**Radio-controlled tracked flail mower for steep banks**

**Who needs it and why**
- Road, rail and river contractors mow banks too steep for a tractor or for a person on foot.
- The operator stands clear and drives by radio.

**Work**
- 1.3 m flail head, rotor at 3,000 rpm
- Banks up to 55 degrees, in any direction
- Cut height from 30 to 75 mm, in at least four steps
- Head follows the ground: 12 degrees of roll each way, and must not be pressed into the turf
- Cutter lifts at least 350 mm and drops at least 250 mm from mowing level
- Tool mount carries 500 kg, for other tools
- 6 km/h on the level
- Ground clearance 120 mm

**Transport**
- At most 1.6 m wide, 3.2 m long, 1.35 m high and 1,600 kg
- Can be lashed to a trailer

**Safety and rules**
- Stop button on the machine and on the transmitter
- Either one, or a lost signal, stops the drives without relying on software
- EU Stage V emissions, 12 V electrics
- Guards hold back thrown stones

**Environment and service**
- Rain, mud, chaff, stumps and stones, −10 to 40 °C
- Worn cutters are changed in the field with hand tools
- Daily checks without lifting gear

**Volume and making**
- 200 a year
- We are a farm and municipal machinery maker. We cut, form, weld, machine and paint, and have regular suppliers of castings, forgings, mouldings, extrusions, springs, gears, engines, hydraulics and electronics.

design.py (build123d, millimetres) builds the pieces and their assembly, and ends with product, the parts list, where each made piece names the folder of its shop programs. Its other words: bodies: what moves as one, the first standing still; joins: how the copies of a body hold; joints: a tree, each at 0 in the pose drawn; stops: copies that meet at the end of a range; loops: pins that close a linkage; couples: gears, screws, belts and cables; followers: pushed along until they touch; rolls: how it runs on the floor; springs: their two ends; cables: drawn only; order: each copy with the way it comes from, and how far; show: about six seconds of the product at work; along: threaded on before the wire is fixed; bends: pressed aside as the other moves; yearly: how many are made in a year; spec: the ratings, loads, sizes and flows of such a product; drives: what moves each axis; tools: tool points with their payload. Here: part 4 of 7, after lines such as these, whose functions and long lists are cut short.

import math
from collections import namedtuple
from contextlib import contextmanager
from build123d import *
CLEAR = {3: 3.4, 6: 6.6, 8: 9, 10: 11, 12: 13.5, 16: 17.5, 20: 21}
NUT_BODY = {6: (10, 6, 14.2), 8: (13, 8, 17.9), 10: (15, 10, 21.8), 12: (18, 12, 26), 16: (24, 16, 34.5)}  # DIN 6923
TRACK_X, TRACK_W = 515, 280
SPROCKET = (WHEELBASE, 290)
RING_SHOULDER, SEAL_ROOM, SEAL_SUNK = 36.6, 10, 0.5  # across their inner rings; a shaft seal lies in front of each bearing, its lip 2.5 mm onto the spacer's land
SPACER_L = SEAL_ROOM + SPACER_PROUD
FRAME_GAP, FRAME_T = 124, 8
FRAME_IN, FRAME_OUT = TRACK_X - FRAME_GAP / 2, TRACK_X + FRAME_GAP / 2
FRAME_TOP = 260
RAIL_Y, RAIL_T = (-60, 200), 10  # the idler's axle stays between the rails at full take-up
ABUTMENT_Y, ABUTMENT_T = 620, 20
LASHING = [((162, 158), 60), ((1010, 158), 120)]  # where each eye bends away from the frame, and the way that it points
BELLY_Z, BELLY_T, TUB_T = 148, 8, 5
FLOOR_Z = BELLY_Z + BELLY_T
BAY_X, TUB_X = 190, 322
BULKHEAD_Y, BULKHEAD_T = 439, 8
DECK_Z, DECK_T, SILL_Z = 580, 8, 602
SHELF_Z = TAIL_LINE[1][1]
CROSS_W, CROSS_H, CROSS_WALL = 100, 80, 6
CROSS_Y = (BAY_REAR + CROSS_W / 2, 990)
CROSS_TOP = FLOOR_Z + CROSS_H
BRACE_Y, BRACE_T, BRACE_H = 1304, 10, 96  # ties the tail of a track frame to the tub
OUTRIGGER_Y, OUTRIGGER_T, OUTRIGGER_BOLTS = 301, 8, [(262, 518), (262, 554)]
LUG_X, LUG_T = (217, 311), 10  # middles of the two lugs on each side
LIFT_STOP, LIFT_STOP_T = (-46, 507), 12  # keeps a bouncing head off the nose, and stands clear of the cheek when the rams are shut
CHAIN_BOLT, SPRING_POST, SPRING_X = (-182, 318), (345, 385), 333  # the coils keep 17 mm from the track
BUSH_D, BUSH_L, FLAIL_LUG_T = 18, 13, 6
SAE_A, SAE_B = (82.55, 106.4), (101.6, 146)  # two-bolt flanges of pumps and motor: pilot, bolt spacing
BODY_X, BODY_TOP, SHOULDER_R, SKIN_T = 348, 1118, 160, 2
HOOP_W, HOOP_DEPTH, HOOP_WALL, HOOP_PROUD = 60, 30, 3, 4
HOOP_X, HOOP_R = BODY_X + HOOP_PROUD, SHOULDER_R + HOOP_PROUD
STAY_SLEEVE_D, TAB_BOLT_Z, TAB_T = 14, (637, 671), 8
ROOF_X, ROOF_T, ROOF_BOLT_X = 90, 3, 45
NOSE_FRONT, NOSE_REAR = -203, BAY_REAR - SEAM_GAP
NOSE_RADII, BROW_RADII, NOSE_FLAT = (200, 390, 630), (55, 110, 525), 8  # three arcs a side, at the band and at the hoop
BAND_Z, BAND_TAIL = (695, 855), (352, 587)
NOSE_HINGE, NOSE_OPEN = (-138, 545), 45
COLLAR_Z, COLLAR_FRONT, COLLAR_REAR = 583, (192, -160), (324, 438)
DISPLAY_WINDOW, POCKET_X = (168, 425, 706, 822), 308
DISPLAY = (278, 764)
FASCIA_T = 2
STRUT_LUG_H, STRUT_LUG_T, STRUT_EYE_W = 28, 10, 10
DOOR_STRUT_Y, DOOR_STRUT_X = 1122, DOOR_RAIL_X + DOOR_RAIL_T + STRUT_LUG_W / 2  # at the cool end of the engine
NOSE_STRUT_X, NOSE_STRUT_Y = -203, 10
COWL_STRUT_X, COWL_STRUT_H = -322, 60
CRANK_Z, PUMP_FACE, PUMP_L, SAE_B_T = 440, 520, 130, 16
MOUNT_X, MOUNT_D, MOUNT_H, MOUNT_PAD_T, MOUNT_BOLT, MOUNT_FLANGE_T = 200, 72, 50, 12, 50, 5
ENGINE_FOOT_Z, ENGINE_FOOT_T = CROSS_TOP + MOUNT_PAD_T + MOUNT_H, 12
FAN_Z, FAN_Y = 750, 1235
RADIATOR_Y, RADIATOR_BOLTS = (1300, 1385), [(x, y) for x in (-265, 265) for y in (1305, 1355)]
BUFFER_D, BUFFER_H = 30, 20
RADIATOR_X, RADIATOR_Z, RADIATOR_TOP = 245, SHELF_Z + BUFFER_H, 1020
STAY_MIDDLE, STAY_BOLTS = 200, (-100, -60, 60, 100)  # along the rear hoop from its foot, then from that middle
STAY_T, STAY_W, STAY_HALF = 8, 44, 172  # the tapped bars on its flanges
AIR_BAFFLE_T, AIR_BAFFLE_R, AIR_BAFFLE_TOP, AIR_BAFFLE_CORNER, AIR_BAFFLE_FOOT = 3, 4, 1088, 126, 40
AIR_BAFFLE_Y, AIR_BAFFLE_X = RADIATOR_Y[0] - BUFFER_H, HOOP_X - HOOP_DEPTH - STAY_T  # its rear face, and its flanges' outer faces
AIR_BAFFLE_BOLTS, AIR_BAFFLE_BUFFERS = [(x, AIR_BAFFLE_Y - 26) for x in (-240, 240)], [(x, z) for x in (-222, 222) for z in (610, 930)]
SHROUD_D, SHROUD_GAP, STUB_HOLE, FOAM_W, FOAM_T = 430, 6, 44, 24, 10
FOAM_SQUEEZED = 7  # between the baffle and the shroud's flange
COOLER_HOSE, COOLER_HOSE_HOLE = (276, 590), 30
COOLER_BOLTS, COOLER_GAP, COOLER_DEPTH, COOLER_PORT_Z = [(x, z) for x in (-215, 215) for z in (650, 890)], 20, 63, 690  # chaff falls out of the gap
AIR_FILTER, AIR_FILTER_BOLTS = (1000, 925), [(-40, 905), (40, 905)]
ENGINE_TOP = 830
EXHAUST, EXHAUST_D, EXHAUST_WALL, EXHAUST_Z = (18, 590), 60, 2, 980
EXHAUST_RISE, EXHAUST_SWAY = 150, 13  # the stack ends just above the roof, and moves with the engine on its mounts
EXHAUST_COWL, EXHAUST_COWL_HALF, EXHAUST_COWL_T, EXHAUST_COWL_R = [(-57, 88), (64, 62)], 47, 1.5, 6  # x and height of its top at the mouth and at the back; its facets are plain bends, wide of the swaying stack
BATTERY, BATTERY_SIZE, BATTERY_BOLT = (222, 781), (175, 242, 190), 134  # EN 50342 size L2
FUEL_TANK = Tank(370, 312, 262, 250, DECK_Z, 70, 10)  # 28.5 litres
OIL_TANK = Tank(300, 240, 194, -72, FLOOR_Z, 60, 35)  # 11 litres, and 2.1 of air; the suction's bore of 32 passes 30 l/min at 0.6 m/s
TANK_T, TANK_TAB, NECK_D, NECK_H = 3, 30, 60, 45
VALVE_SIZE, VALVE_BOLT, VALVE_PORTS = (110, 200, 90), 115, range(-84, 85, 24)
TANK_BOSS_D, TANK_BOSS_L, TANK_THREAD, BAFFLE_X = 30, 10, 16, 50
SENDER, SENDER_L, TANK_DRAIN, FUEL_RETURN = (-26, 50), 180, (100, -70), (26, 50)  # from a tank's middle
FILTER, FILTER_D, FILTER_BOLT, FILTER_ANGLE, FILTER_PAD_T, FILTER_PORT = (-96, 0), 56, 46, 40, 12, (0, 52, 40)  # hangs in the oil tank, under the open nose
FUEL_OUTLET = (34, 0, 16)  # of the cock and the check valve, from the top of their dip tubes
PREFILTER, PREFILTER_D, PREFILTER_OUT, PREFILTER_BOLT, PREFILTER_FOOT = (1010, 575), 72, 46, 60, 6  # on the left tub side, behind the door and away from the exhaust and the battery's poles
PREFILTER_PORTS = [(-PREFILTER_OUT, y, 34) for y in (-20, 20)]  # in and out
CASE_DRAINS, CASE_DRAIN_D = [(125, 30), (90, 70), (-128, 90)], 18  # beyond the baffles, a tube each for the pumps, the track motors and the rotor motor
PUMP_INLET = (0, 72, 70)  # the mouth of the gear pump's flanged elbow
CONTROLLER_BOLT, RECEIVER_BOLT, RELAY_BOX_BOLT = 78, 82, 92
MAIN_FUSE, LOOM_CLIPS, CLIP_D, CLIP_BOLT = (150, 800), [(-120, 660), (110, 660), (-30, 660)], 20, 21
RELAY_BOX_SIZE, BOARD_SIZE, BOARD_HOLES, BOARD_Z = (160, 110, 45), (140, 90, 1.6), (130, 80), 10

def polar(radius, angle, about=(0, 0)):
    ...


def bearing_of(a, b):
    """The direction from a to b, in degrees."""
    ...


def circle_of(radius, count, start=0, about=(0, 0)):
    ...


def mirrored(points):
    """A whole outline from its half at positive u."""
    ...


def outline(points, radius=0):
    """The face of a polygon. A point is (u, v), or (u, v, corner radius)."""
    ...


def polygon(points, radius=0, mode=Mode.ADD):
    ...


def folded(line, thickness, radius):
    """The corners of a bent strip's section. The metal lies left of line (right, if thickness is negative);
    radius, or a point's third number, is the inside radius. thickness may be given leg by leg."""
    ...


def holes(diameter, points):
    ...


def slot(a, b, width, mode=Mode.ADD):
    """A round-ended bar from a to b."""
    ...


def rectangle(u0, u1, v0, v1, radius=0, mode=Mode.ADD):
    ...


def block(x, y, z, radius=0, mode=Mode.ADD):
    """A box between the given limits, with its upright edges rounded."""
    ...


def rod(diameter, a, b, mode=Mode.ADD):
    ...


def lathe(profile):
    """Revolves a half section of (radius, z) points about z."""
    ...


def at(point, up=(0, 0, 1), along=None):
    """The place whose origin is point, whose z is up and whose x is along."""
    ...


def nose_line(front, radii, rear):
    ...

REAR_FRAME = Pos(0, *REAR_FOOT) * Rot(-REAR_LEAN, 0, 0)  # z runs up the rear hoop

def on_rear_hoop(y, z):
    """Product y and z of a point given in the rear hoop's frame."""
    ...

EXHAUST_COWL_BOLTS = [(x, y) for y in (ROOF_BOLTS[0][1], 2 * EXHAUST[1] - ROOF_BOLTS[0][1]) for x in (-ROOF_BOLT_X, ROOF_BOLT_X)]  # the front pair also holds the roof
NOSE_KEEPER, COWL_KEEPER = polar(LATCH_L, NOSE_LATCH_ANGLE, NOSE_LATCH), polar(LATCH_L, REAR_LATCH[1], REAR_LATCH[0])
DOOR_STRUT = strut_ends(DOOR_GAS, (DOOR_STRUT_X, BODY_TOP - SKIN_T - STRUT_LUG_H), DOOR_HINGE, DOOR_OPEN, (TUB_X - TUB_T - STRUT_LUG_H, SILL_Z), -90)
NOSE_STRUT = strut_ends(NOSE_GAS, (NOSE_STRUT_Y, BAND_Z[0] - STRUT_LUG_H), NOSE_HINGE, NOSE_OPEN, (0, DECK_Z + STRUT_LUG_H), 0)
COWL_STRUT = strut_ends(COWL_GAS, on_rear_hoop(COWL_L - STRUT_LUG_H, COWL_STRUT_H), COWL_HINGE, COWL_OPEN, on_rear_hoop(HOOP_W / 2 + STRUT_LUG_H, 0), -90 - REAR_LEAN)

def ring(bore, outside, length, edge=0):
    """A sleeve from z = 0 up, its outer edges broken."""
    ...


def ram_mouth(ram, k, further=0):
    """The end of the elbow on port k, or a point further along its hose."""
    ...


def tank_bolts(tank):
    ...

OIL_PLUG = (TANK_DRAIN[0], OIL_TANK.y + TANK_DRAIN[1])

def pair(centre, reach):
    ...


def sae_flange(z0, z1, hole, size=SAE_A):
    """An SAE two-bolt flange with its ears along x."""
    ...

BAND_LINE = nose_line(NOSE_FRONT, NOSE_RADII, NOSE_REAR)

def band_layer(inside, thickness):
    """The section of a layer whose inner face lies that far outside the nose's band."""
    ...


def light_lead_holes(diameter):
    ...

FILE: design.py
def make_nose_band():
    with BuildPart() as band:
        with BuildSketch(Plane.XY.offset(BAND_TAIL[1])):
            polygon(folded(BAND_LINE, SKIN_T, 0))
        extrude(amount=BAND_Z[1] - BAND_TAIL[1])
        with BuildSketch(Plane.YZ):
            polygon([(NOSE_FRONT - 1, BAND_TAIL[1] - 1), (BAND_TAIL[0], BAND_TAIL[1] - 1), (BAND_TAIL[0], BAND_Z[0], 6), (NOSE_FRONT - 1, BAND_Z[0])])
            with Locations(NOSE_KEEPER):
                Circle(CLEAR[6] / 2)
        extrude(amount=BODY_X + 1, both=True, mode=Mode.SUBTRACT)
        with BuildSketch(Plane.YZ):
            rectangle(*DISPLAY_WINDOW, 4)
        extrude(amount=BODY_X + 1, mode=Mode.SUBTRACT)
        light_lead_holes(8)
    return band.part


def make_fascia():
    with BuildPart() as fascia:
        with BuildSketch(Plane.XY.offset(BAND_Z[0])):
            polygon(band_layer(0, FASCIA_T))
        extrude(amount=BAND_Z[1] - BAND_Z[0])
        with BuildSketch(Plane.YZ):
            polygon([(NOSE_FRONT - 10, BAND_Z[0] + 5), (112, BAND_Z[0] + 5), (144, BAND_Z[1] - 2), (NOSE_FRONT - 10, BAND_Z[1] - 12)])
        extrude(amount=BODY_X + 5, both=True, mode=Mode.INTERSECT)
        light_lead_holes(4.5)  # keeps the leads off the band's edges
    return fascia.part


def make_left_light():
    with BuildPart() as light:
        with BuildSketch(Plane.XY.offset(BAND_Z[0])):
            polygon(band_layer(FASCIA_T, 5))
            rectangle(-BODY_X - 20, 74, NOSE_FRONT - 20, NOSE_REAR + 1, mode=Mode.SUBTRACT)
        extrude(amount=BAND_Z[1] - BAND_Z[0])
        with BuildSketch(Plane.YZ):
            polygon(folded([(NOSE_FRONT - 20, 810), (108, 830), (90, 728), (-112, 728)], -14, 22))
        extrude(amount=BODY_X + 10, mode=Mode.INTERSECT)
    return light.part


def make_right_light():
    with BuildPart() as light:
        add(mirror(make_left_light(), Plane.YZ, mode=Mode.PRIVATE))
    return light.part


COLLAR_SIDE = bearing_of(COLLAR_FRONT, COLLAR_REAR)


def collar_x(y):
    return COLLAR_FRONT[0] + (y - COLLAR_FRONT[1]) / math.tan(math.radians(COLLAR_SIDE))


def make_nose_ledge():
    inside = folded(nose_line(NOSE_FRONT, NOSE_RADII, BAND_TAIL[0]), SKIN_T, 0)[len(BAND_LINE):]
    with BuildPart() as ledge:
        with BuildSketch():
            polygon(inside)
            polygon(mirrored([(collar_x(30) - 8, 30, 15), (collar_x(NOSE_REAR) - 8, NOSE_REAR)]), mode=Mode.SUBTRACT)
        extrude(amount=SKIN_T)
    return ledge.part


def collar_block(inset, radius):
    """The solid that the collar wraps: flat front and sides, and a facet that leans in at each corner."""
    x, y = COLLAR_FRONT
    corner = (x - inset * math.tan(math.radians(COLLAR_SIDE / 2)), y + inset)
    facet = Plane((x - 22, y, COLLAR_Z), z_dir=(*polar(1, COLLAR_SIDE / 2 - 90), 0.26)).offset(-inset)
    with BuildPart() as solid:
        with BuildSketch(Plane.XY.offset(COLLAR_Z - inset)):
            polygon(mirrored([corner, polar(700, COLLAR_SIDE, corner)]))
        extrude(amount=BAND_Z[0] - COLLAR_Z + 2 * inset)
        split(bisect_by=facet, keep=Keep.BOTTOM)
        split(bisect_by=Plane((-facet.origin.X, *tuple(facet.origin)[1:]), z_dir=(-facet.z_dir.X, *tuple(facet.z_dir)[1:])), keep=Keep.BOTTOM)
        fillet([e for e in solid.edges() if e.bounding_box().size.Z > 50 and e.center().Y < 0], radius)
    return solid.part


def make_collar():
    with BuildPart() as collar:
        add(collar_block(0, 2 * SKIN_T))
        add(collar_block(SKIN_T, SKIN_T), mode=Mode.SUBTRACT)
        split(bisect_by=Plane.XZ.offset(-COLLAR_REAR[1]), keep=Keep.TOP)
    return collar.part


NOSE_LUG_X = BAY_X + BUSH_L / 2


def make_nose_hinge_lug():
    y, z = NOSE_HINGE
    with BuildPart() as lug:
        with BuildSketch(Plane.YZ):
            Circle(15)
            polygon([polar(15, 150), polar(15, -30), (42, COLLAR_Z - z), (6, COLLAR_Z - z)])
            holes(BUSH_D + 0.3, [(0, 0)])
        extrude(amount=(BUSH_L - 1) / 2, both=True)
    return lug.part


INSIDE_BAND = folded(BAND_LINE, SKIN_T, 0)[len(BAND_LINE):]
POCKET_WALL, POCKET_HOLE = 3, 32.5


def pocket_cup(wall):
    """The hollow of the display's pocket, grown by wall."""
    y0, y1, z0, z1 = DISPLAY_WINDOW
    ends = [(POCKET_X - wall, (y0 + 30, y1 - 8, z0 + 8, z1 - 8)), (BODY_X, DISPLAY_WINDOW)]
    return Solid.make_loft([Wire.make_polygon([(x, a - wall, c - wall), (x, b + wall, c - wall), (x, b + wall, d + wall), (x, a - wall, d + wall)]) for x, (a, b, c, d) in ends], ruled=True)


def within_band():
    return Solid.extrude(Pos(0, 0, BAND_Z[0] - 50) * outline(INSIDE_BAND), (0, 0, 250))


def make_display_pocket():
    y0, y1, z0, z1 = DISPLAY_WINDOW
    with BuildPart() as pocket:
        with BuildSketch(Plane.XY.offset(z0 - 8)):  # the flange that is bonded behind the band
            polygon(folded([(*p[:2], *[r - POCKET_WALL for r in p[2:]]) for p in INSIDE_BAND], -POCKET_WALL, 0))
            rectangle(0, BODY_X, y0 - 14, y1 + 10, mode=Mode.INTERSECT)
        extrude(amount=z1 - z0 + 20)
        add(pocket_cup(POCKET_WALL) & within_band())
        add(pocket_cup(0), mode=Mode.SUBTRACT)
        rod(POCKET_HOLE, (POCKET_X - POCKET_WALL, *DISPLAY), (POCKET_X, *DISPLAY), Mode.SUBTRACT)
    return pocket.part


def make_display():
    with BuildPart() as display:  # its back lies on z = 0
        block((-70, 70), (-44, 44), (0, 22), 8)
        block((-52, 52), (-24, 36), (21, 22), 2, Mode.SUBTRACT)
        for x in range(-40, 41, 20):
            rod(9, (x, -34, 22), (x, -34, 23.5))
        rod(32, (0, 0, -22), (0, 0, 0))
    return display.part


def make_display_glass():
    with BuildPart() as glass:
        block((-52, 52), (-24, 36), (21, 22), 2)
    return glass.part


def panel_nut(thread, outside):
    with BuildPart() as nut:
        with BuildSketch():
            RegularPolygon(outside / 2, 8, major_radius=False)
            Circle(thread / 2, mode=Mode.SUBTRACT)
        extrude(amount=6)
    return nut.part


def make_aerial():
    with BuildPart() as dome:
        lathe([(0, -16), (9.5, -16), (9.5, 0), (29, 0), (29, 14, 12), (14, 26, 25), (0, 26)])
    return dome.part


# ================================================================ engine, pumps and cooling
ENGINE_FEET = [(side * MOUNT_X, y) for y in CROSS_Y for side in (1, -1)]
PUMP_BOLTS, ENGINE_BOLTS = [-SAE_A[1] / 2, SAE_A[1] / 2], [-SAE_B[1] / 2, SAE_B[1] / 2]  # the first pump carries the whole stack, 77 N m, on the larger flange


def make_engine():
    z, top = CRANK_Z, ENGINE_FOOT_Z + ENGINE_FOOT_T
    with BuildPart() as engine:
        block((-128, 128), (640, 1080), (370, 690), 25)  # crankcase
        block((-110, 110), (660, 1050), (262, 370), 30)  # sump
        block((-105, 105), (690, 1075), (690, 780), 15)  # cylinder head
        block((-80, 80), (720, 1060), (780, ENGINE_TOP), 25)  # rocker cover
        rod(360, (0, 560, z), (0, 640, z))  # flywheel housing, with the coupling inside
        add(Solid.make_cone(95, 170, 40, Plane((0, PUMP_FACE, z), z_dir=(0, 1, 0))))
        block((-115, 115), (1080, 1115), (380, 790), 15)  # timing case
        for x, height, d in ((0, z, 150), (0, FAN_Z, 120), (-185, 680, 70)):  # pulleys of crank, water pump and alternator
            rod(d, (x, 1135, height), (x, 1165, height))
            rod(36, (x, 1060, height), (x, 1135, height))
        rod(30, (0, 1165, FAN_Z), (0, FAN_Y - 25, FAN_Z))
        rod(130, (-185, 950, 680), (-185, 1100, 680))  # alternator
        rod(90, (-165, 640, 510), (-165, 850, 510))  # starter
        rod(85, (-125, 920, 470), (-215, 920, 470))  # oil filter
        block((120, 200), (960, 1080), (560, 660), 15)  # injection pump
        rod(70, (92, 730, 740), (92, 1040, 740))  # inlet manifold
        rod(60, (-125, 730, 745), (-125, 930, 745))  # exhaust manifold
        rod(120, (-190, 740, 760), (-190, 830, 760))  # turbocharger
        rod(55, (-180, 745, 770), (-180, 660, 880))
        rod(175, (-215, 645, 890), (120, 645, 890))  # particulate filter
        block((-70, 70), (600, 700), (600, 830), 10)
        rod(EXHAUST_D + 8, (*EXHAUST, 900), (*EXHAUST, EXHAUST_Z + 30))  # outlet, with its band clamp
        rod(EXHAUST_D, (*EXHAUST, EXHAUST_Z), (*EXHAUST, EXHAUST_Z + 30), Mode.SUBTRACT)
        for side in (1, -1):
            for y, reach in zip(CROSS_Y, (600, 1030)):
                block(sorted((side * 100, side * (MOUNT_X + 40))), (y - 38, reach), (ENGINE_FOOT_Z, top), 12)
                block(sorted((side * 100, side * 150)), (reach - 40, reach), (top, 400))
        for x, y in ENGINE_FEET:
            rod(CLEAR[12], (x, y, ENGINE_FOOT_Z), (x, y, top), Mode.SUBTRACT)
        rod(SAE_B[0] + 0.05, (0, PUMP_FACE, z), (0, PUMP_FACE + 10, z), Mode.SUBTRACT)
        rod(22, (0, PUMP_FACE, z), (0, PUMP_FACE + 43, z), Mode.SUBTRACT)
        for x in ENGINE_BOLTS:
            rod(12, (x, PUMP_FACE, z), (x, PUMP_FACE + 24, z), Mode.SUBTRACT)
        for x, y in AIR_FILTER_BOLTS:
            rod(8, (x, y, ENGINE_TOP - 18), (x, y, ENGINE_TOP), Mode.SUBTRACT)
    return engine.part


def make_fan():
    with BuildPart() as fan:  # z = 0 is the water pump's flange
        with Locations(*[Rot(0, 0, a) * Pos(125, 0, 25) * Rot(28, 0, 0) for a in range(0, 360, 45)]):
            Box(140, 72, 4)
        rod(140, (0, 0, 0), (0, 0, 50))
    return fan.part


def make_engine_mount():
    r = MOUNT_D / 2
    with BuildPart() as mount:  # a steel bell over the rubber keeps the engine if the bond fails, and snubs its travel
        with BuildSketch():
            polygon(mirrored([(16, -r - 1, 20), (MOUNT_BOLT + 14, -16, 10), (MOUNT_BOLT + 14, 16, 10), (16, r + 1, 20)]))
            holes(CLEAR[10], pair((0, 0), MOUNT_BOLT))
        extrude(amount=MOUNT_FLANGE_T)
        lathe([(0, 0), (r - 5, 0), (r - 7, 22), (r, 22), (r, MOUNT_H, 10), (6, MOUNT_H), (6, MOUNT_H - 16), (0, MOUNT_H - 16)])
    return mount.part


def pump_mounting(size=SAE_A):
    flange, bolt, pilot, shaft = (12, 10, 6, 32) if size == SAE_A else (SAE_B_T, 12, 9.5, 41)
    sae_flange(0, flange, CLEAR[bolt], size)
    rod(size[0], (0, 0, -pilot), (0, 0, 0))
    rod(22, (0, 0, -shaft), (0, 0, 0))  # splined shaft


def piston_pump(height, flange):
    with BuildPart() as pump:  # z = 0 seats on what drives it; the next pump is bolted to its far end
        block((-40, 40), (-height, height), (12, PUMP_L - 20), 14)
        pump_mounting(flange)
        sae_flange(PUMP_L - 20, PUMP_L, 10)
        block((-32, 32), (height, height + 32), (35, 95), 5)  # proportional control
        rod(30, (-62, height + 16, 65), (62, height + 16, 65))  # its two solenoids
        for y in (-25, 25):  # ports
            rod(26, (-52, y, 65), (-40, y, 65))
        rod(16, (-48, 0, 96), (48, 0, 96))  # charge port, on either side
        rod(18, (0, -height, 65), (0, -height - 8, 65))  # case drain
        rod(SAE_A[0] + 0.05, (0, 0, PUMP_L - 7), (0, 0, PUMP_L), Mode.SUBTRACT)
        rod(22, (0, 0, PUMP_L - 34), (0, 0, PUMP_L), Mode.SUBTRACT)
    return pump.part


def make_rotor_pump():
    return piston_pump(72, SAE_B)


def make_track_pump():
    return piston_pump(62, SAE_A)


def make_gear_pump():
    with BuildPart() as pump:
        block((-40, 40), (-48, 48), (12, 70), 20)
        pump_mounting()
        rod(24, (0, -64, 42), (0, 0, 42))
        block((-23, 23), (48, PUMP_INLET[1] + 22), (19, PUMP_INLET[2] - 6), 4)
        rod(35, (0, PUMP_INLET[1], 42), PUMP_INLET)
    return pump.part


RADIATOR_STUBS, STUB_REACH = [(150, 975), (-165, RADIATOR_Z + 45)], 60
STAY_HOLES = [on_rear_hoop(0, STAY_MIDDLE + z) for z in STAY_BOLTS]


def shroud_flange():
    """The face round the shroud and both stubs on which the foam bears."""
    for d, points in ((SHROUD_D + 2 * SHROUD_GAP, [(0, FAN_Z)]), (STUB_HOLE, RADIATOR_STUBS)):
        with Locations(*points):
            Circle(d / 2 + FOAM_W)


def make_radiator():
    y0, y1 = RADIATOR_Y
    with BuildPart() as radiator:
        block((-RADIATOR_X, RADIATOR_X), (y0, y1), (RADIATOR_Z, RADIATOR_TOP), 6)
        block((-282, 282), (y0 - 12, y1 - 12), (RADIATOR_Z, RADIATOR_Z + 5), 6)
        rod(SHROUD_D, (0, FAN_Y - 25, FAN_Z), (0, y0, FAN_Z))
        with BuildSketch(Plane.XZ.offset(-y0)):
            shroud_flange()
        extrude(amount=BUFFER_H - FOAM_SQUEEZED)
        rod(SHROUD_D - 10, (0, FAN_Y - 25, FAN_Z), (0, y0 + 15, FAN_Z), Mode.SUBTRACT)
        rod(45, (0, y0 + 40, RADIATOR_TOP), (0, y0 + 40, RADIATOR_TOP + 25))  # cap
        for x, z in RADIATOR_STUBS:
            rod(34, (x, y0 - STUB_REACH, z), (x, y0, z))
        for z in range(560, 960, 40):  # the core's air ways
            block((-190, 190), (y0 + 3, y1), (z, z + 16), mode=Mode.SUBTRACT)
        for x, y in RADIATOR_BOLTS:
            rod(CLEAR[8], (x, y, RADIATOR_Z), (x, y, RADIATOR_Z + 5), Mode.SUBTRACT)
        for x, z in COOLER_BOLTS:
            rod(8, (x, y1 - 18, z), (x, y1, z), Mode.SUBTRACT)
        for x, z in AIR_BAFFLE_BUFFERS:
            rod(8, (x, y0, z), (x, y0 + 22, z), Mode.SUBTRACT)
    return radiator.part


def make_radiator_buffer():
    with BuildPart() as buffer:
        lathe([(0, -20), (3.2, -20), (4, -19.2), (4, 0), (BUFFER_D / 2, 0), (BUFFER_D / 2, BUFFER_H), (4, BUFFER_H), (4, BUFFER_H - 10), (0, BUFFER_H - 10)])
    return buffer.part


def make_radiator_stay():
    with BuildPart() as stay:  # in the rear hoop's frame
        with BuildSketch(Plane.YZ):
            RectangleRounded(STAY_W, 2 * STAY_HALF, 4)
            holes(8, [(0, z) for z in STAY_BOLTS])
        extrude(amount=STAY_T / 2, both=True)
    return stay.part


def baffle_arch(grow, foot):
    """The outline of the baffle's face above foot, which follows the inside of the hoop."""
    return mirrored([(AIR_BAFFLE_X + grow, foot), (AIR_BAFFLE_X + grow, AIR_BAFFLE_TOP + grow, AIR_BAFFLE_CORNER + grow)])


def make_air_baffle():
    x, y, t, bend = AIR_BAFFLE_X, AIR_BAFFLE_Y, AIR_BAFFLE_T, AIR_BAFFLE_R + AIR_BAFFLE_T
    low, high = SHELF_Z + bend + 3, AIR_BAFFLE_TOP - AIR_BAFFLE_CORNER - 4  # of the side flanges
    front = [on_rear_hoop(-STAY_W / 2 - 6, STAY_MIDDLE + z) for z in (-STAY_HALF - 8, STAY_HALF + 4)]
    with BuildPart() as baffle:
        with BuildSketch(Plane.XY.offset(low)):
            polygon(folded(mirrored([(x, 1100), (x, y)]), t, AIR_BAFFLE_R))
        extrude(amount=high - low)
        with BuildSketch(Plane.YZ):
            polygon([(y, low), (y, high), (front[1][0], high, 5), (*front[0], 5), (front[0][0], 572, 5), (1230, 545, 10), (1230, low, 5)])
        extrude(amount=x, both=True, mode=Mode.INTERSECT)
        with BuildSketch(Plane.XZ.offset(-y)):
            polygon(baffle_arch(0, high + 3))
            rectangle(bend - x, x - bend, high - 1, high + 4)
        extrude(amount=t)
        with BuildSketch(Plane.YZ):
            polygon(folded([(y - AIR_BAFFLE_FOOT, SHELF_Z), (y, SHELF_Z), (y, low + 1)], t, AIR_BAFFLE_R))
        extrude(amount=x - bend - 3, both=True)
        with BuildSketch(Plane.XZ.offset(-y)):
            for d, points in ((SHROUD_D + 2 * SHROUD_GAP, [(0, FAN_Z)]), (STUB_HOLE, RADIATOR_STUBS), (COOLER_HOSE_HOLE, pair((0, COOLER_HOSE[1]), COOLER_HOSE[0])), (CLEAR[8], AIR_BAFFLE_BUFFERS)):
                with Locations(*points):
                    Circle(d / 2)
        extrude(amount=t, mode=Mode.SUBTRACT)
        for point in STAY_HOLES:
            rod(CLEAR[8], (-x, *point), (x, *point), Mode.SUBTRACT)
        for point in AIR_BAFFLE_BOLTS:
            rod(CLEAR[8], (*point, SHELF_Z), (*point, SHELF_Z + t), Mode.SUBTRACT)
    return baffle.part


def make_radiator_seal():
    with BuildPart() as seal:  # drawn at its free thickness
        with BuildSketch(Plane.XZ):
            shroud_flange()
            holes(SHROUD_D + 2 * SHROUD_GAP, [(0, FAN_Z)])
            holes(STUB_HOLE, RADIATOR_STUBS)
        extrude(amount=-FOAM_T)
    return seal.part


def make_hoop_seal():
    foot = AIR_BAFFLE_TOP - AIR_BAFFLE_CORNER
    with BuildPart() as seal:  # grips the baffle's edge; its sponge bulb meets the hoop
        with BuildSketch(Plane.XZ.offset(-AIR_BAFFLE_Y - 3)):
            polygon(baffle_arch(7, foot - 1))
            polygon(baffle_arch(-10, foot - 2), mode=Mode.SUBTRACT)
        extrude(amount=AIR_BAFFLE_T + 6)
        with BuildSketch(Plane.XZ.offset(-AIR_BAFFLE_Y)):
            polygon(baffle_arch(0, foot - 2))
        extrude(amount=AIR_BAFFLE_T, mode=Mode.SUBTRACT)
    return seal.part


def make_oil_cooler():
    y, core = RADIATOR_Y[1], RADIATOR_Y[1] + COOLER_GAP
    with BuildPart() as cooler:
        block((-198, 198), (core, core + COOLER_DEPTH), (630, 910), 5)
        for z in range(640, 890, 40):
            block((-170, 170), (core, core + COOLER_DEPTH), (z, z + 16), mode=Mode.SUBTRACT)
        for side in (1, -1):
            block(sorted((side * 186, side * 232)), (y, y + 4), (630, 910))
            block(sorted((side * 186, side * 190)), (y, core), (630, 910))
            rod(28, (side * 190, core + 24, COOLER_PORT_Z), (side * 222, core + 24, COOLER_PORT_Z))
        for x, z in COOLER_BOLTS:
            rod(CLEAR[8], (x, y, z), (x, y + 4, z), Mode.SUBTRACT)
    return cooler.part


def make_air_filter():
    y, z = AIR_FILTER
    with BuildPart() as housing:
        rod(150, (-150, y, z), (130, y, z))
        rod(164, (130, y, z), (175, y, z))
        with BuildLine() as elbow:  # its hose to the turbocharger
            FilletPolyline((-150, y, z), (-210, y, z), (-210, 890, 770), (-210, 830, 770), radius=45)
        with BuildSketch(Plane((-150, y, z), z_dir=(1, 0, 0))):
            Circle(26)
        sweep(path=elbow.wire())
        block((-55, 55), (y - 110, y + 40), (ENGINE_TOP, ENGINE_TOP + 5), 8)
        block((-55, 55), (y - 40, y + 40), (ENGINE_TOP, z - 50))
        for x, bolt_y in AIR_FILTER_BOLTS:
            rod(CLEAR[8], (x, bolt_y, ENGINE_TOP), (x, bolt_y, ENGINE_TOP + 5), Mode.SUBTRACT)
    return housing.part


def make_exhaust_stack():
    return ring(EXHAUST_D - 2 * EXHAUST_WALL, EXHAUST_D, EXHAUST_RISE)


def make_exhaust_cowl():
    (mouth, back), half, t, r = EXHAUST_COWL, EXHAUST_COWL_HALF, EXHAUST_COWL_T, EXHAUST_COWL_R
    slope, bend, low, heel = bearing_of(mouth, back), r + t, 2 * t + 1, -ROOF_BOLT_X - 14
    length, reach = math.dist(mouth, back) - bend - 2, EXHAUST_COWL_BOLTS[2][1] - EXHAUST[1]
    eaves = [polar(bend + 1, slope - 90, polar(along, slope, mouth)) for along in (0, length + 6)]
    dx, dz = polar(1, slope)
    with BuildPart() as cowl:  # stands on the roof over the stack, keeps rain out and turns the gas to the right
        with BuildSketch(Plane((mouth[0], 0, mouth[1]), x_dir=(0, 1, 0), z_dir=(dx, 0, dz))):
            polygon(folded([(-half, -bend - 2), (-half, 0), (half, 0), (half, -bend - 2)], -t, r))
        extrude(amount=length)
        with BuildSketch(Plane.XZ):
            polygon(folded([polar(length - 1, slope, mouth), back, (back[0], 0.5)], -t, r))
        extrude(amount=half - bend - 1, both=True)
        with BuildSketch(Plane.YZ.offset(back[0])):
            rectangle(t + 0.5 - half, half - t - 0.5, 0.5, back[1] - bend - 3)
        extrude(amount=-t)
        for side in (1, -1):
            with BuildSketch(Plane.XZ.offset(-side * (half - t / 2))):
                polygon([*eaves, (back[0], eaves[1][1] - 2), (back[0], low), (heel, low)])
            extrude(amount=t / 2, both=True)
            with BuildSketch(Plane.YZ.offset(heel)):
                polygon(folded([(side * (half - t), low), (side * (half - t), 0), (side * (reach + 10), 0)], side * t, t))
            extrude(amount=back[0] - heel)
        fillet([edge for edge in cowl.edges().filter_by(Axis.Z) if abs(edge.center().Y) > reach], 10)
        for x, y in EXHAUST_COWL_BOLTS:
            rod(CLEAR[8], (x, y - EXHAUST[1], 0), (x, y - EXHAUST[1], t), Mode.SUBTRACT)
    return cowl.part


# ================================================================ tanks and valves
TANK_R = 4


FILTER_BOLTS = circle_of(FILTER_BOLT, 2, 90 + FILTER_ANGLE)


def tank_fittings(tank):
    """x and y on the lid of the filler, then of the dip tubes. Filler and suction lie on the centre line, between two baffles:
    across a bank of 55 degrees either way the suction stays covered down to 8 litres of fuel and 4 of oil."""
    return [(0, -tank.wide / 3), (0, 0), *[FUEL_RETURN] * (tank == FUEL_TANK)]


def tank_body(tank):
    x, y = tank.long / 2, tank.wide / 2
    with BuildPart() as body:
        with BuildSketch(Plane.YZ):
            polygon(folded([(-y, tank.high), (-y, 0), (y, 0), (y, tank.high)], TANK_T, TANK_R))
        extrude(amount=x, both=True)
        with BuildSketch(Plane.XZ):
            polygon(mirrored([(x, -1), (x, tank.high, TANK_R + TANK_T)]))
        extrude(amount=y, both=True, mode=Mode.INTERSECT)
        with BuildSketch():  # the floor runs on to form the feet
            RectangleRounded(tank.long + 2 * TANK_TAB, 2 * tank.bolt + 36, 8)
            holes(CLEAR[8], [(u, v - tank.y) for u, v in tank_bolts(tank)])
        extrude(amount=TANK_T)
        with Locations((*TANK_DRAIN, TANK_T)):
            Hole(TANK_BOSS_D / 2 + 0.15, TANK_T + 1)
    return body.part


def tank_lid(tank):
    x, y = tank.long / 2, tank.wide / 2 - TANK_T
    with BuildPart() as lid:
        with BuildSketch(Plane.XZ):
            polygon(folded([(-x, TANK_T), (-x, tank.high), (x, tank.high), (x, TANK_T)], -TANK_T, TANK_R))
        extrude(amount=y, both=True)
        with BuildSketch(Plane.YZ):
            polygon(mirrored([(y, TANK_T, TANK_R), (y, tank.high + 1)]))
        extrude(amount=x, both=True, mode=Mode.INTERSECT)
        filler, *spigots = tank_fittings(tank)
        with Locations((*filler, tank.high)):
            Hole(NECK_D / 2 - 5, TANK_T + 1)
        with Locations(*[(*p, tank.high) for p in spigots]):
            Hole(tank.spigot / 2 + 0.15, TANK_T + 1)
        with Locations((*SENDER, tank.high)):
            Hole(TANK_BOSS_D / 2 + 0.15, TANK_T + 1)
        if tank == OIL_TANK:
            with Locations((*FILTER, tank.high)):
                Hole(FILTER_D / 2 + 2, TANK_T + 1)
            with Locations(*[(*p, tank.high) for p in CASE_DRAINS]):
                Hole(CASE_DRAIN_D / 2 + 0.15, TANK_T + 1)
    return lid.part


def tank_baffle(tank):
    y, top = tank.wide / 2 - TANK_T, tank.high - 25
    with BuildPart() as baffle:  # the liquid passes its clipped corners, and the air goes over it
        with BuildSketch(Plane.YZ):
            polygon(mirrored([(y - 35, TANK_T), (y, TANK_T + 35), (y, top)]))
        extrude(amount=TANK_T / 2, both=True)
    return baffle.part


def make_fuel_baffle():
    return tank_baffle(FUEL_TANK)


def make_oil_baffle():
    return tank_baffle(OIL_TANK)


def make_tank_boss():
    return ring(TANK_THREAD, TANK_BOSS_D, TANK_BOSS_L, 0.5)  # M16 x 1.5


def make_drain_plug():
    with BuildPart() as plug:
        lathe([(0, -12), (TANK_THREAD / 2 - 1, -12), (TANK_THREAD / 2, -11), (TANK_THREAD / 2, 0), (11, 0), (11, 4), (10, 5), (0, 5)])
        with BuildSketch(Plane.XY.offset(5)):
            RegularPolygon(4, 6, major_radius=False)
        extrude(amount=-7, mode=Mode.SUBTRACT)
    return plug.part


def make_level_sender():
    with BuildPart() as sender:
        lathe([(0, -SENDER_L), (6, -SENDER_L), (6, -12), (TANK_THREAD / 2, -12), (TANK_THREAD / 2, 0), (12, 0), (12, 3), (8, 3), (8, 30), (0, 30)])
        with BuildSketch(Plane.XY.offset(3)):
            RegularPolygon(11, 6, major_radius=False)
        extrude(amount=9)
    return sender.part


def filter_flange():
    return outline([(*polar(FILTER_BOLT + 24, a + 90 + FILTER_ANGLE), 13) if k % 2 == 0 else (*polar(52, a + 90 + FILTER_ANGLE), 38) for k, a in enumerate(range(0, 360, 90))])


def make_filter_pad():
    with BuildPart() as pad:
        with BuildSketch():
            add(filter_flange())
            holes(FILTER_D + 1, [(0, 0)])
            holes(8, FILTER_BOLTS)
        extrude(amount=FILTER_PAD_T)
    return pad.part


def make_fuel_tank_body():
    return tank_body(FUEL_TANK)


def make_fuel_tank_lid():
    return tank_lid(FUEL_TANK)


def make_oil_tank_body():
    return tank_body(OIL_TANK)


def make_oil_tank_lid():
    return tank_lid(OIL_TANK)


def make_filler_neck():
    r = NECK_D / 2
    with BuildPart() as neck:  # M60 x 2 for the cap
        lathe([(r - 6, 0), (r, 0), (r, NECK_H - 25), (r - 1.5, NECK_H - 25), (r - 1.5, NECK_H - 21), (r, NECK_H - 21), (r, NECK_H - 1.5), (r - 1.5, NECK_H), (r - 6, NECK_H)])
    return neck.part


def make_filler_cap():
    with BuildPart() as cap:
        lathe([(NECK_D / 2, -16), (NECK_D / 2 + 7, -16), (NECK_D / 2 + 7, 10, 5), (0, 10), (0, 0), (NECK_D / 2, 0)])
    return cap.part


DIP_GAP, DIP_PROUD = 15, 30  # above the tank's underside and above its lid


def dip_tube(tank):
    return ring(tank.spigot - 3, tank.spigot, tank.high - DIP_GAP + DIP_PROUD)


def make_fuel_dip_tube():
    return dip_tube(FUEL_TANK)


def make_oil_dip_tube():
    return dip_tube(OIL_TANK)


DRAIN_TUBE_GAP = 40  # it ends under the oil, so that the cases stay full


def make_case_drain_tube():
    return ring(CASE_DRAIN_D - 3, CASE_DRAIN_D, OIL_TANK.high - DRAIN_TUBE_GAP + DIP_PROUD)


def tube_valve(handle):
    """An angle valve whose compression end takes the top of a dip tube at z = 0; its hose leaves toward +x."""
    bore = FUEL_TANK.spigot
    with BuildPart() as valve:
        with BuildSketch(Plane.XY.offset(-14)):
            RegularPolygon(9.5, 6, major_radius=False)
        extrude(amount=14)
        rod(20, (0, 0, 0), (0, 0, 28))
        rod(14, (0, 0, FUEL_OUTLET[2]), FUEL_OUTLET)
        if handle:
            rod(8, (0, 0, 28), (0, 0, 34))
            block((-8, 8), (-50, 8), (34, 38), 4)
        rod(bore, (0, 0, -14), (0, 0, 0), Mode.SUBTRACT)
        rod(bore - 3, (0, 0, 0), (0, 0, FUEL_OUTLET[2] + 4), Mode.SUBTRACT)
        rod(bore - 3, (0, 0, FUEL_OUTLET[2]), FUEL_OUTLET, Mode.SUBTRACT)
    return valve.part


def make_fuel_cock():
    return tube_valve(handle=True)


def make_fuel_check_valve():
    return tube_valve(handle=False)


def make_fuel_filter():
    r, axis = PREFILTER_D / 2, -PREFILTER_OUT
    with BuildPart() as housing:  # its bracket lies on x = 0, with its bolts on z = 0; the bowl with the water tap hangs below the element
        block((-PREFILTER_FOOT, 0), (-PREFILTER_BOLT - 11, PREFILTER_BOLT + 11), (-14, 14))
        block((axis, 0), (-18, 18), (-14, 14))
        add(Pos(axis, 0, 0) * revolve(Plane.XZ * outline([(0, 14), (r - 4, 14, 4), (r - 4, -16), (r, -16), (r, -100), (r - 4, -100), (r - 4, -150, 16), (7, -150), (7, -168), (0, -168)]), Axis.Z, mode=Mode.PRIVATE))
        for x, y, z in PREFILTER_PORTS:
            rod(16, (x, y, 14), (x, y, z))
        for y in (-PREFILTER_BOLT, PREFILTER_BOLT):
            rod(CLEAR[6], (-PREFILTER_FOOT, y, 0), (0, y, 0), Mode.SUBTRACT)
    return housing.part


def make_valve_block():
    x, y, z = VALVE_SIZE
    with BuildPart() as valve:
        block((-x / 2, x / 2), (-y / 2, y / 2), (0, z), 4)
        block((-20, 20), (-VALVE_BOLT - 14, VALVE_BOLT + 14), (0, 8), 6)
        for v in (-60, 0, 60):
            rod(36, (-22, v, z), (-22, v, z + 55))  # solenoid cartridge
        for v in VALVE_PORTS:
            rod(18, (28, v, z), (28, v, z + 20))
        with Locations((0, VALVE_BOLT), (0, -VALVE_BOLT)):
            Hole(CLEAR[8] / 2)
    return valve.part


def make_oil_filter():
    with BuildPart() as housing:  # its flange lies on z = 0, on its own O-ring; its bowl lets the oil out below the level
        with BuildSketch():
            add(filter_flange())
            holes(CLEAR[8], FILTER_BOLTS)
        extrude(amount=8)
        lathe([(0, -160), (FILTER_D / 2, -160, 8), (FILTER_D / 2, 0), (33, 0), (33, 62), (35, 62), (35, 76, 5), (0, 76)])
        rod(28, (0, 0, FILTER_PORT[2]), FILTER_PORT)
    return housing.part


def make_return_manifold():
    with BuildPart() as manifold:
        block((-20, 20), (-56, 56), (0, 8), 6)
        block((-28, 28), (-28, 28), (0, 130), 4)
        with Locations((0, 44), (0, -44)):
            Hole(CLEAR[8] / 2)
    return manifold.part


# ================================================================ electrics
def make_battery():
    x, y, z = BATTERY_SIZE
    with BuildPart() as battery:
        block((-x / 2, x / 2), (-y / 2, y / 2), (0, z), 8)
        for v in (-1, 1):
            block((25, x / 2), sorted((v * (y / 2 - 55), v * y / 2)), (z - 22, z), mode=Mode.SUBTRACT)
            rod(18, (58, v * (y / 2 - 28), z - 22), (58, v * (y / 2 - 28), z - 3))
    return battery.part


def make_battery_frame():
    x, y = BATTERY_SIZE[0] / 2 + 0.3, BATTERY_SIZE[1] / 2 + 0.3
    with BuildPart() as frame:
        with BuildSketch():
            rectangle(-x - 15, x + 6, -y - 30, y + 30, 6)
            rectangle(-x, x, -y, y, 6, Mode.SUBTRACT)
            holes(8, [(0, -BATTERY_BOLT), (0, BATTERY_BOLT)])
        extrude(amount=10)
    return frame.part


def make_battery_bar():
    with BuildPart() as bar:
        with BuildSketch():
            slot((0, -BATTERY_BOLT), (0, BATTERY_BOLT), 28)
            holes(CLEAR[8], [(0, -BATTERY_BOLT), (0, BATTERY_BOLT)])
        extrude(amount=5)
    return bar.part


def sealed_module(wide, high, deep, bolt, plug):
    """A potted unit with two ears along x and its plug toward -y; its back lies on z = 0."""
    with BuildPart() as module:
        block((-wide / 2, wide / 2), (-high / 2, high / 2), (0, deep), 8)
        block((-bolt - 10, bolt + 10), (-10, 10), (0, 5), 5)
        block((-plug / 2, plug / 2), (-high / 2 - 18, -high / 2), (4, deep - 4), 2)
        with Locations(*pair((0, 0), bolt)):
            Hole(CLEAR[6] / 2)
    return module.part


def make_controller():
    return sealed_module(135, 100, 36, CONTROLLER_BOLT, 70)


def make_receiver():
    return sealed_module(140, 56, 45, RECEIVER_BOLT, 40)


def make_tilt_sensor():
    return sealed_module(38, 38, 22, 28, 14)


def make_horn():
    return sealed_module(38, 38, 36, 28, 14)


def make_main_fuse():
    return sealed_module(34, 60, 26, 28, 30)


CLIP_H = CLIP_D / 2 + 2.8

def make_loom_clip():
    with BuildPart() as clip:  # its loom runs along y
        block((0, CLIP_BOLT + 8), (-7.5, 7.5), (0, 2), 0)
        rod(2 * CLIP_H, (0, -7.5, CLIP_H), (0, 7.5, CLIP_H))
        rod(CLIP_D, (0, -7.5, CLIP_H), (0, 7.5, CLIP_H), Mode.SUBTRACT)
        with Locations((CLIP_BOLT, 0)):
            Hole(CLEAR[6] / 2)
    return clip.part


def make_isolator():
    with BuildPart() as switch:  # its flange lies on z = 0
        block((-42, 42), (-20, 20), (0, 5), 12)
        rod(31, (0, 0, -35), (0, 0, 18))
        block((-16, 16), (-4, 4), (18, 30), 2)
        with Locations(*pair((0, 0), 28)):
            Hole(CLEAR[6] / 2)
    return switch.part


BOARD_POSTS = [(u * BOARD_HOLES[0] / 2, v * BOARD_HOLES[1] / 2) for u in (1, -1) for v in (1, -1)]
LID_POSTS = [(u * (RELAY_BOX_SIZE[0] / 2 - 6), v * (RELAY_BOX_SIZE[1] / 2 - 6)) for u in (1, -1) for v in (1, -1)]
GASKET_T, LID_Z = 3, RELAY_BOX_SIZE[2] + 2  # the lid seats on its posts, and squeezes the foam by a third
BOX_WALL, BOX_DRAFT = 3, 0.6
BOX_GLANDS, GLAND_D, GLAND_Z = [23 * (k - 2.5) for k in range(6)], 16, 20
TERMINAL_X = [-50, -30.5, -8.5, 8.5, 28, 50]  # first controller, stop button, receiver, engine, second controller, supply


def lid_post_cores():
    return [Solid.make_cone(3, 2.5, RELAY_BOX_SIZE[2] - 11, Plane((*p, 0))) for p in LID_POSTS]


def make_relay_box(glands=True):
    x, y, z = RELAY_BOX_SIZE
    with BuildPart() as box:
        with BuildSketch():
            RectangleRounded(x, y, 8)
        extrude(amount=z, taper=BOX_DRAFT)
        with BuildSketch():
            slot(*pair((0, 0), RELAY_BOX_BOLT), 22)
            holes(CLEAR[6], pair((0, 0), RELAY_BOX_BOLT))
        extrude(amount=BOX_WALL)
        with BuildSketch(Plane.XY.offset(BOX_WALL)):
            RectangleRounded(x - 2 * BOX_WALL, y - 2 * BOX_WALL, 5)
        extrude(amount=z, taper=-BOX_DRAFT, mode=Mode.SUBTRACT)
        for points, top, r in ((BOARD_POSTS, BOARD_Z, 3.6), (LID_POSTS, z, 4.6), (LID_POSTS, LID_Z, 3.6)):
            with BuildSketch():
                with Locations(*points):
                    Circle(r)
            extrude(amount=top, taper=BOX_DRAFT)
        with Locations(*[(*p, BOARD_Z) for p in BOARD_POSTS], *[(*p, LID_Z) for p in LID_POSTS]):
            Hole(2.3 / 2, 8.4)
        add(Solid.make_cone(2, 1.8, BOARD_Z, Plane((0, -BOARD_HOLES[1] / 2, 0))))  # props the board behind its terminals
        add(lid_post_cores(), mode=Mode.SUBTRACT)
        for u in BOX_GLANDS if glands else ():  # the looms leave downward
            rod(GLAND_D, (u, -y / 2, GLAND_Z), (u, BOX_WALL - y / 2, GLAND_Z), Mode.SUBTRACT)
    return box.part


def make_relay_box_lid():
    with BuildPart() as lid:
        with BuildSketch():
            RectangleRounded(RELAY_BOX_SIZE[0] + 2, RELAY_BOX_SIZE[1] + 2, 8)
            holes(CLEAR[3], LID_POSTS)
        extrude(amount=BOX_WALL)
    return lid.part


def make_relay_box_gasket():
    x, y, _ = RELAY_BOX_SIZE
    with BuildPart() as gasket:
        with BuildSketch():
            RectangleRounded(x + 2, y + 2, 8)
            RectangleRounded(x - 5, y - 5, 2, mode=Mode.SUBTRACT)
        extrude(amount=-GASKET_T)
    return gasket.part


def make_relay_board():
    with BuildPart() as board:
        with BuildSketch():
            Rectangle(*BOARD_SIZE[:2])
            holes(3.2, BOARD_POSTS)
        extrude(amount=BOARD_SIZE[2])
    return board.part


# ================================================================ where each copy goes, in the order of assembly
PLACES, BODIES, JOINS, ORDER = {}, {"frame": []}, [], []
JOINTS, STOPS, LOOPS, COUPLES, FOLLOWERS, SPRINGS, DRIVES, BENDS = [], [], [], [], [], [], [], []
BENCH = [(ORDER, "frame")]  # the steps being written and the body being built; a group lies on top
X, Y, Z, DOWN, AHEAD, WEST = (1, 0, 0), (0, 1, 0), (0, 0, 1), (0, 0, -1), (0, -1, 0), (-1, 0, 0)
SIDES = {"left": 1, "right": -1}


def move(way, travel):
    """How a step comes in: from a direction, along a path of several moves, or worked into place."""
    if way is None:
        return {}
    if isinstance(way, str):
        return {"in_place": way}
    return {"path": way} if isinstance(way, list) else {"from": [round(v, 5) for v in way], "travel": travel}


def fit(piece, places, way=None, travel=300, body=None, same_step=False, **joins):
    """Adds copies and their step. way may be "out" or "in": along each copy's own +z or -z. A keyword such as weld= names what they are joined to."""
    places, (steps, bench_body) = places if isinstance(places, list) else [places], BENCH[-1]
    known = PLACES.setdefault(piece, [])
    names = [f"{piece}-{len(known) + k + 1}" for k in range(len(places))]
    known += places
    BODIES.setdefault(body or bench_body, []).extend(names)
    for k, (name, place) in enumerate(zip(names, places)):
        step = move(tuple(Plane(place).z_dir * (1 if way == "out" else -1)) if way in ("out", "in") else way, travel)
        if same_step or k and {**steps[-1], "put": 0} == {"put": 0, **step}:
            steps[-1]["put"].append(name)
        else:
            steps.append({"put": [name], **step})
    for how, others in joins.items():
        JOINS.extend([name, other, how] for name in names for other in others)
    return names


@contextmanager
def group(name, way, travel=300, body=None):
    """What is fitted inside is built aside, and then put in as one."""
    steps, bench_body = BENCH[-1]
    BENCH.append(([], body or bench_body))
    yield
    steps += [{"group": name, "steps": BENCH.pop()[0]}, {"put": ["@" + name], **move(way, travel)}]


def fastener(piece, places, travel, body=None, then=None):
    """Copies that come in along their own axis. then: the further moves, outward, by which one is brought into a closed room."""
    if then:
        return fit(piece, places, [[round(v, 3) for v in Plane(places).z_dir * travel], *map(list, then)], body=body)
    return fit(piece, places, "out", travel, body)


def bolts(d, length, places, body=None, then=None):
    return fastener(f"Bolt M{d}x{length}", places, length + 2, body, then)


def nuts(d, places, body=None, then=None):
    return fastener(f"Nut M{d}", places, NUT_BODY[d][1] + 12, body, then)


def weld_nuts(d, places, plate):
    fit(f"Weld nut M{d}", places, "out", 20, weld=plate)


def flipped(places, depth):
    """The places that face the other way, depth behind the given ones."""
    return [place * Pos(0, 0, -depth) * Rot(180, 0, 0) for place in places]


def on_side(s, x, point, angle=None):
    """A place at y and z = point, x out from the middle on side s, facing outward; its own x points along angle."""
    return at((s * x, *point), (s, 0, 0), (0, s, 0) if angle is None else (0, *polar(1, angle)))


def facing_ahead(y, point):
    return at((point[0], y, point[1]), AHEAD, X)


def hinge(name, on, point, axis=X, **more):
    JOINTS.append({"name": name, "type": "hinge", "on": on, "moves": name, "at": list(point), "axis": list(axis), **more})


def bearing(kind, place, way, outer_body, inner_body, seat=(), journal=()):
    """The ring that turns is pressed: the outer one into seat, or the inner one onto journal."""
    fit(f"{kind} bearing outer", place, way, 40, outer_body, press=seat)
    fit(f"{kind} bearing inner", place, body=inner_body, same_step=True, press=journal)


def shaft_seal(end, wheel_body, hub, axle_body, clamped):
    """The seal in a hub's end, and the spacer that it runs on. Where no nut clamps the spacer, an O-ring seals it on its axle."""
    fit("Wheel seal", flipped([end], SEAL_SUNK), "in", 20, wheel_body, press=hub)
    seat = end * Pos(0, 0, -SEAL_ROOM)
    if clamped:
        fit("Wheel spacer", seat, "out", 25, axle_body)
        return
    with group(f"sealed spacer {len(PLACES.get('Sealed spacer', [])) + 1}", tuple(Plane(end).z_dir), 25, axle_body):
        fit("Sealed spacer", seat)
        fit("Spacer O-ring", seat * Pos(0, 0, SPACER_L / 2), "out", 12)


def wheel(name, piece, sleeve, kind, size, centre, width, on, discs=()):
    """A roller or idler as it is handled: two bearings with the sleeve between their inner rings, and at each end a seal that holds its spacer."""
    middle, seat = at(centre, X, Y), width / 2 - SEAL_ROOM - size[2]
    ends = [middle * Rot(a, 0, 0) * Pos(0, 0, width / 2) for a in (0, 180)]
    copy = fit(piece, middle, body=name)
    treads = [fit(disc, middle * Pos(0, 0, z), (math.copysign(1, z), 0, 0), width, name, weld=copy) for disc, z in discs]
    bearing(kind, middle * Pos(0, 0, seat), X, name, on, copy)
    fit(sleeve, middle * Pos(0, 0, -seat), WEST, width, on)
    bearing(kind, middle * Pos(0, 0, SEAL_ROOM - width / 2), WEST, name, on, copy)
    for end in ends:
        shaft_seal(end, name, copy, on, clamped=kind == "Wheel")
    hinge(name, on, centre)
    return (treads[0] if treads else copy)[0]


def ram(name, piece, spec, foot, eye, pin_axis, on, moves, way, travel=100, parts=("barrel", "rod")):
    """A ram or gas strut from its foot on one body to its eye on another."""
    along = (Vector(eye) - Vector(foot)).normalized()
    up, out = along.cross(Vector(pin_axis)), math.dist(foot, eye) - spec.closed
    barrel = fit(f"{piece} {parts[0]}", at(foot, up, along), way, travel, name)
    piston = fit(f"{piece} {parts[1]}", at(eye, up, along), body=f"{name} rod", same_step=True)
    hinge(name, on, foot, pin_axis)
    JOINTS.append({"name": f"{name} rod", "type": "slide", "on": name, "moves": f"{name} rod", "at": list(eye), "axis": list(along), "range": [-out, spec.stroke - out]})
    LOOPS.append({"between": [f"{name} rod", moves], "at": list(eye), "axis": list(pin_axis)})
    return barrel + piston


def ram_fittings(name, piece, spec, ports):
    """The grease nipple in the rod's eye of the ram fitted last, and the hose ends on its ports."""
    fastener("Grease nipple", PLACES[f"{piece} rod"][-1] * Pos(0, 0, spec.pin), 30, f"{name} rod")
    for k in ports:
        fastener("Hose end", PLACES[f"{piece} barrel"][-1] * at(ram_mouth(spec, k), WEST, Z), 14, name, [(0, 0, 60), (0, -900, 0)])


def spring(piece, a, b, way, posts=X):
    """A coil spring from a to b, each a body and a point; posts is the direction of what its hooks lie round."""
    along = (Vector(b[1]) - Vector(a[1])).normalized()
    copy = fit(piece, at(a[1], along, Vector(posts).cross(along)), way, 120, a[0])
    SPRINGS.append({"copy": copy[0], "from": [a[0], list(a[1])], "to": [b[0], list(b[1])]})
    return copy


def strut_lug(point, pin_axis, away, wall):
    """The lug beside a strut's eye at point; its screw comes in from the side of pin_axis."""
    place = at(Vector(point) - Vector(pin_axis) * (STRUT_LUG_T / 2 + 1 + STRUT_EYE_W / 2), pin_axis, Vector(away).cross(Vector(pin_axis)))
    fit("Strut lug", place, away, 30, weld=wall)
    return place * Pos(0, 0, STRUT_LUG_T / 2)


def strut(name, piece, spec, ends, foot, pin_axis, cover, angle, way):
    """A gas strut, screwed to the frame before its cover goes on."""
    copies = ram(name, piece, spec, *ends, pin_axis, "frame", cover, way, 700, ("tube", "rod"))
    fastener("Strut screw", foot, 26)
    STOPS.append({"joint": cover, "at": angle, "between": copies})


def bushed_pivot(place, grip, length, lugs_body, then=None):
    """An M12 bolt at place, and its lock nut grip further on."""
    bolts(12, length, place, lugs_body)
    fastener("Lock nut M12", *flipped([place], grip), length - grip + 3, lugs_body, then)


DOOR_STRUT_ENDS = {s: [(s * x, DOOR_STRUT_Y, z) for x, z in DOOR_STRUT] for s in (1, -1)}
NOSE_STRUT_ENDS = [(NOSE_STRUT_X, *p) for p in NOSE_STRUT]
COWL_STRUT_ENDS = [(COWL_STRUT_X, *p) for p in COWL_STRUT]
REARWARD = tuple(Plane(REAR_FRAME).y_dir)

# ---------------------------------------------------------------- 1. the frame is welded (MIG fillets), then coated
belly = fit("Belly plate", Pos(0, 0, BELLY_Z))
fit("Plug guard", at((*OIL_PLUG, BELLY_Z), DOWN), "out", 30, weld=belly)
tubes = fit("Cross tube", [Pos(0, y, FLOOR_Z + CROSS_H / 2) for y in CROSS_Y], Z, weld=belly)
for tube, y in zip(tubes, CROSS_Y):
    fit("Mount pad", [Pos(s * MOUNT_X, y, CROSS_TOP) for s in (1, -1)], Z, weld=[tube])
bulkhead = fit("Bulkhead", Pos(0, BULKHEAD_Y, 0), Z, weld=belly)
tub_sides = {s: fit("Tub side", Pos(s * (TUB_X - TUB_T / 2), 0, 0), Z, 500, weld=belly + bulkhead + tubes) for s in (1, -1)}
with group("tail", Y):
    tail = fit("Tail plate", Pos(), weld=tub_sides[1] + tub_sides[-1])
    weld_nuts(8, flipped([Pos(*p, SHELF_Z) for p in RADIATOR_BOLTS + AIR_BAFFLE_BOLTS], TUB_T), tail)
fit("Battery frame", Pos(*BATTERY, FLOOR_Z), Z, 600, weld=belly)
front_guard = fit("Front guard", Pos(), AHEAD, weld=belly)
door_strut_feet, decks, braces = {}, {}, {}
for s in (1, -1):
    out = (s, 0, 0)
    bay_side = fit("Bay side", Pos(s * (BAY_X - TUB_T / 2), 0, 0), out, weld=belly + bulkhead + front_guard)
    fit("Lift lug", Pos(s * LUG_X[0], 0, 0), AHEAD, weld=bulkhead)
    outer_lug = fit("Lift lug", Pos(s * LUG_X[1], 0, 0), AHEAD, weld=bulkhead)
    fit("Spring post", on_side(s, LUG_X[1] + LUG_T / 2, SPRING_POST), out, weld=outer_lug)
    braces[s] = fit("Motor brace", Pos(s * (TUB_X + FRAME_IN - FRAME_T) / 2, BRACE_Y, SPROCKET[1]), out, weld=tub_sides[s])
    decks[s] = fit("Deck", Pos(0, 0, DECK_Z - DECK_T / 2) * Rot(0, 90 - 90 * s, 0), Z, weld=bay_side + bulkhead)
    fit("Outrigger", Pos(0, OUTRIGGER_Y, 0) * Rot(0, 0, 90 - 90 * s), out, weld=bay_side + decks[s])
    fit("Lift stop", Pos(0, LIFT_STOP[0], 0) * Rot(0, 0, 90 - 90 * s), out, weld=bay_side + decks[s])
    fit("Sill", Pos(s * (BODY_X - SKIN_T + TUB_X) / 2, 0, SILL_Z), out, weld=tub_sides[s])
    seat = fit("Hoop seat", Pos(s * (TUB_X + 23), 0, 0) * REAR_FRAME, out, weld=tub_sides[s])
    fit("Seat web", REAR_FRAME * Rot(0, 0, 90 - 90 * s), out, weld=tub_sides[s] + seat)
    fit("Hoop tab", Pos(s * (HOOP_X - HOOP_DEPTH - TAB_T / 2), 0, 0), out, weld=bulkhead)
    door_strut_feet[s] = strut_lug(DOOR_STRUT_ENDS[s][0], Y, (-s, 0, 0), tub_sides[s])
nose_strut_foot = strut_lug(NOSE_STRUT_ENDS[0], WEST, Z, decks[-1])
outer_plates = {}
for side, s in SIDES.items():
    out, middle = (s, 0, 0), Pos(s * TRACK_X, 0, 0)
    with group(f"{side} track frame", out):  # tacked up on gauge tubes at the axles
        inner = fit("Inner track plate", Pos(s * (FRAME_IN - FRAME_T / 2), 0, 0), weld=tubes + braces[s])
        rail = fit("Upper rail", Pos(s * (FRAME_IN + RAIL_T / 2), 0, 0), out, weld=inner)
        spring_box = fit("Abutment", middle * Pos(0, ABUTMENT_Y, 0), out, weld=inner + rail) + fit("Track frame top", middle * Pos(0, 0, FRAME_TOP), out, weld=inner + rail)
        between = spring_box + fit("Track frame back", middle, out, weld=inner)
        with group(f"{side} outer plate", out):
            outer_plates[s] = fit("Outer track plate", Pos(s * (FRAME_OUT + FRAME_T / 2), 0, 0), weld=between)
            fit("Upper rail", Pos(s * (FRAME_OUT - RAIL_T / 2), 0, 0), (-s, 0, 0), weld=outer_plates[s] + spring_box)
            fit("Lashing plate", [on_side(s, FRAME_OUT + FRAME_T, *eye) for eye in LASHING], out, weld=outer_plates[s])
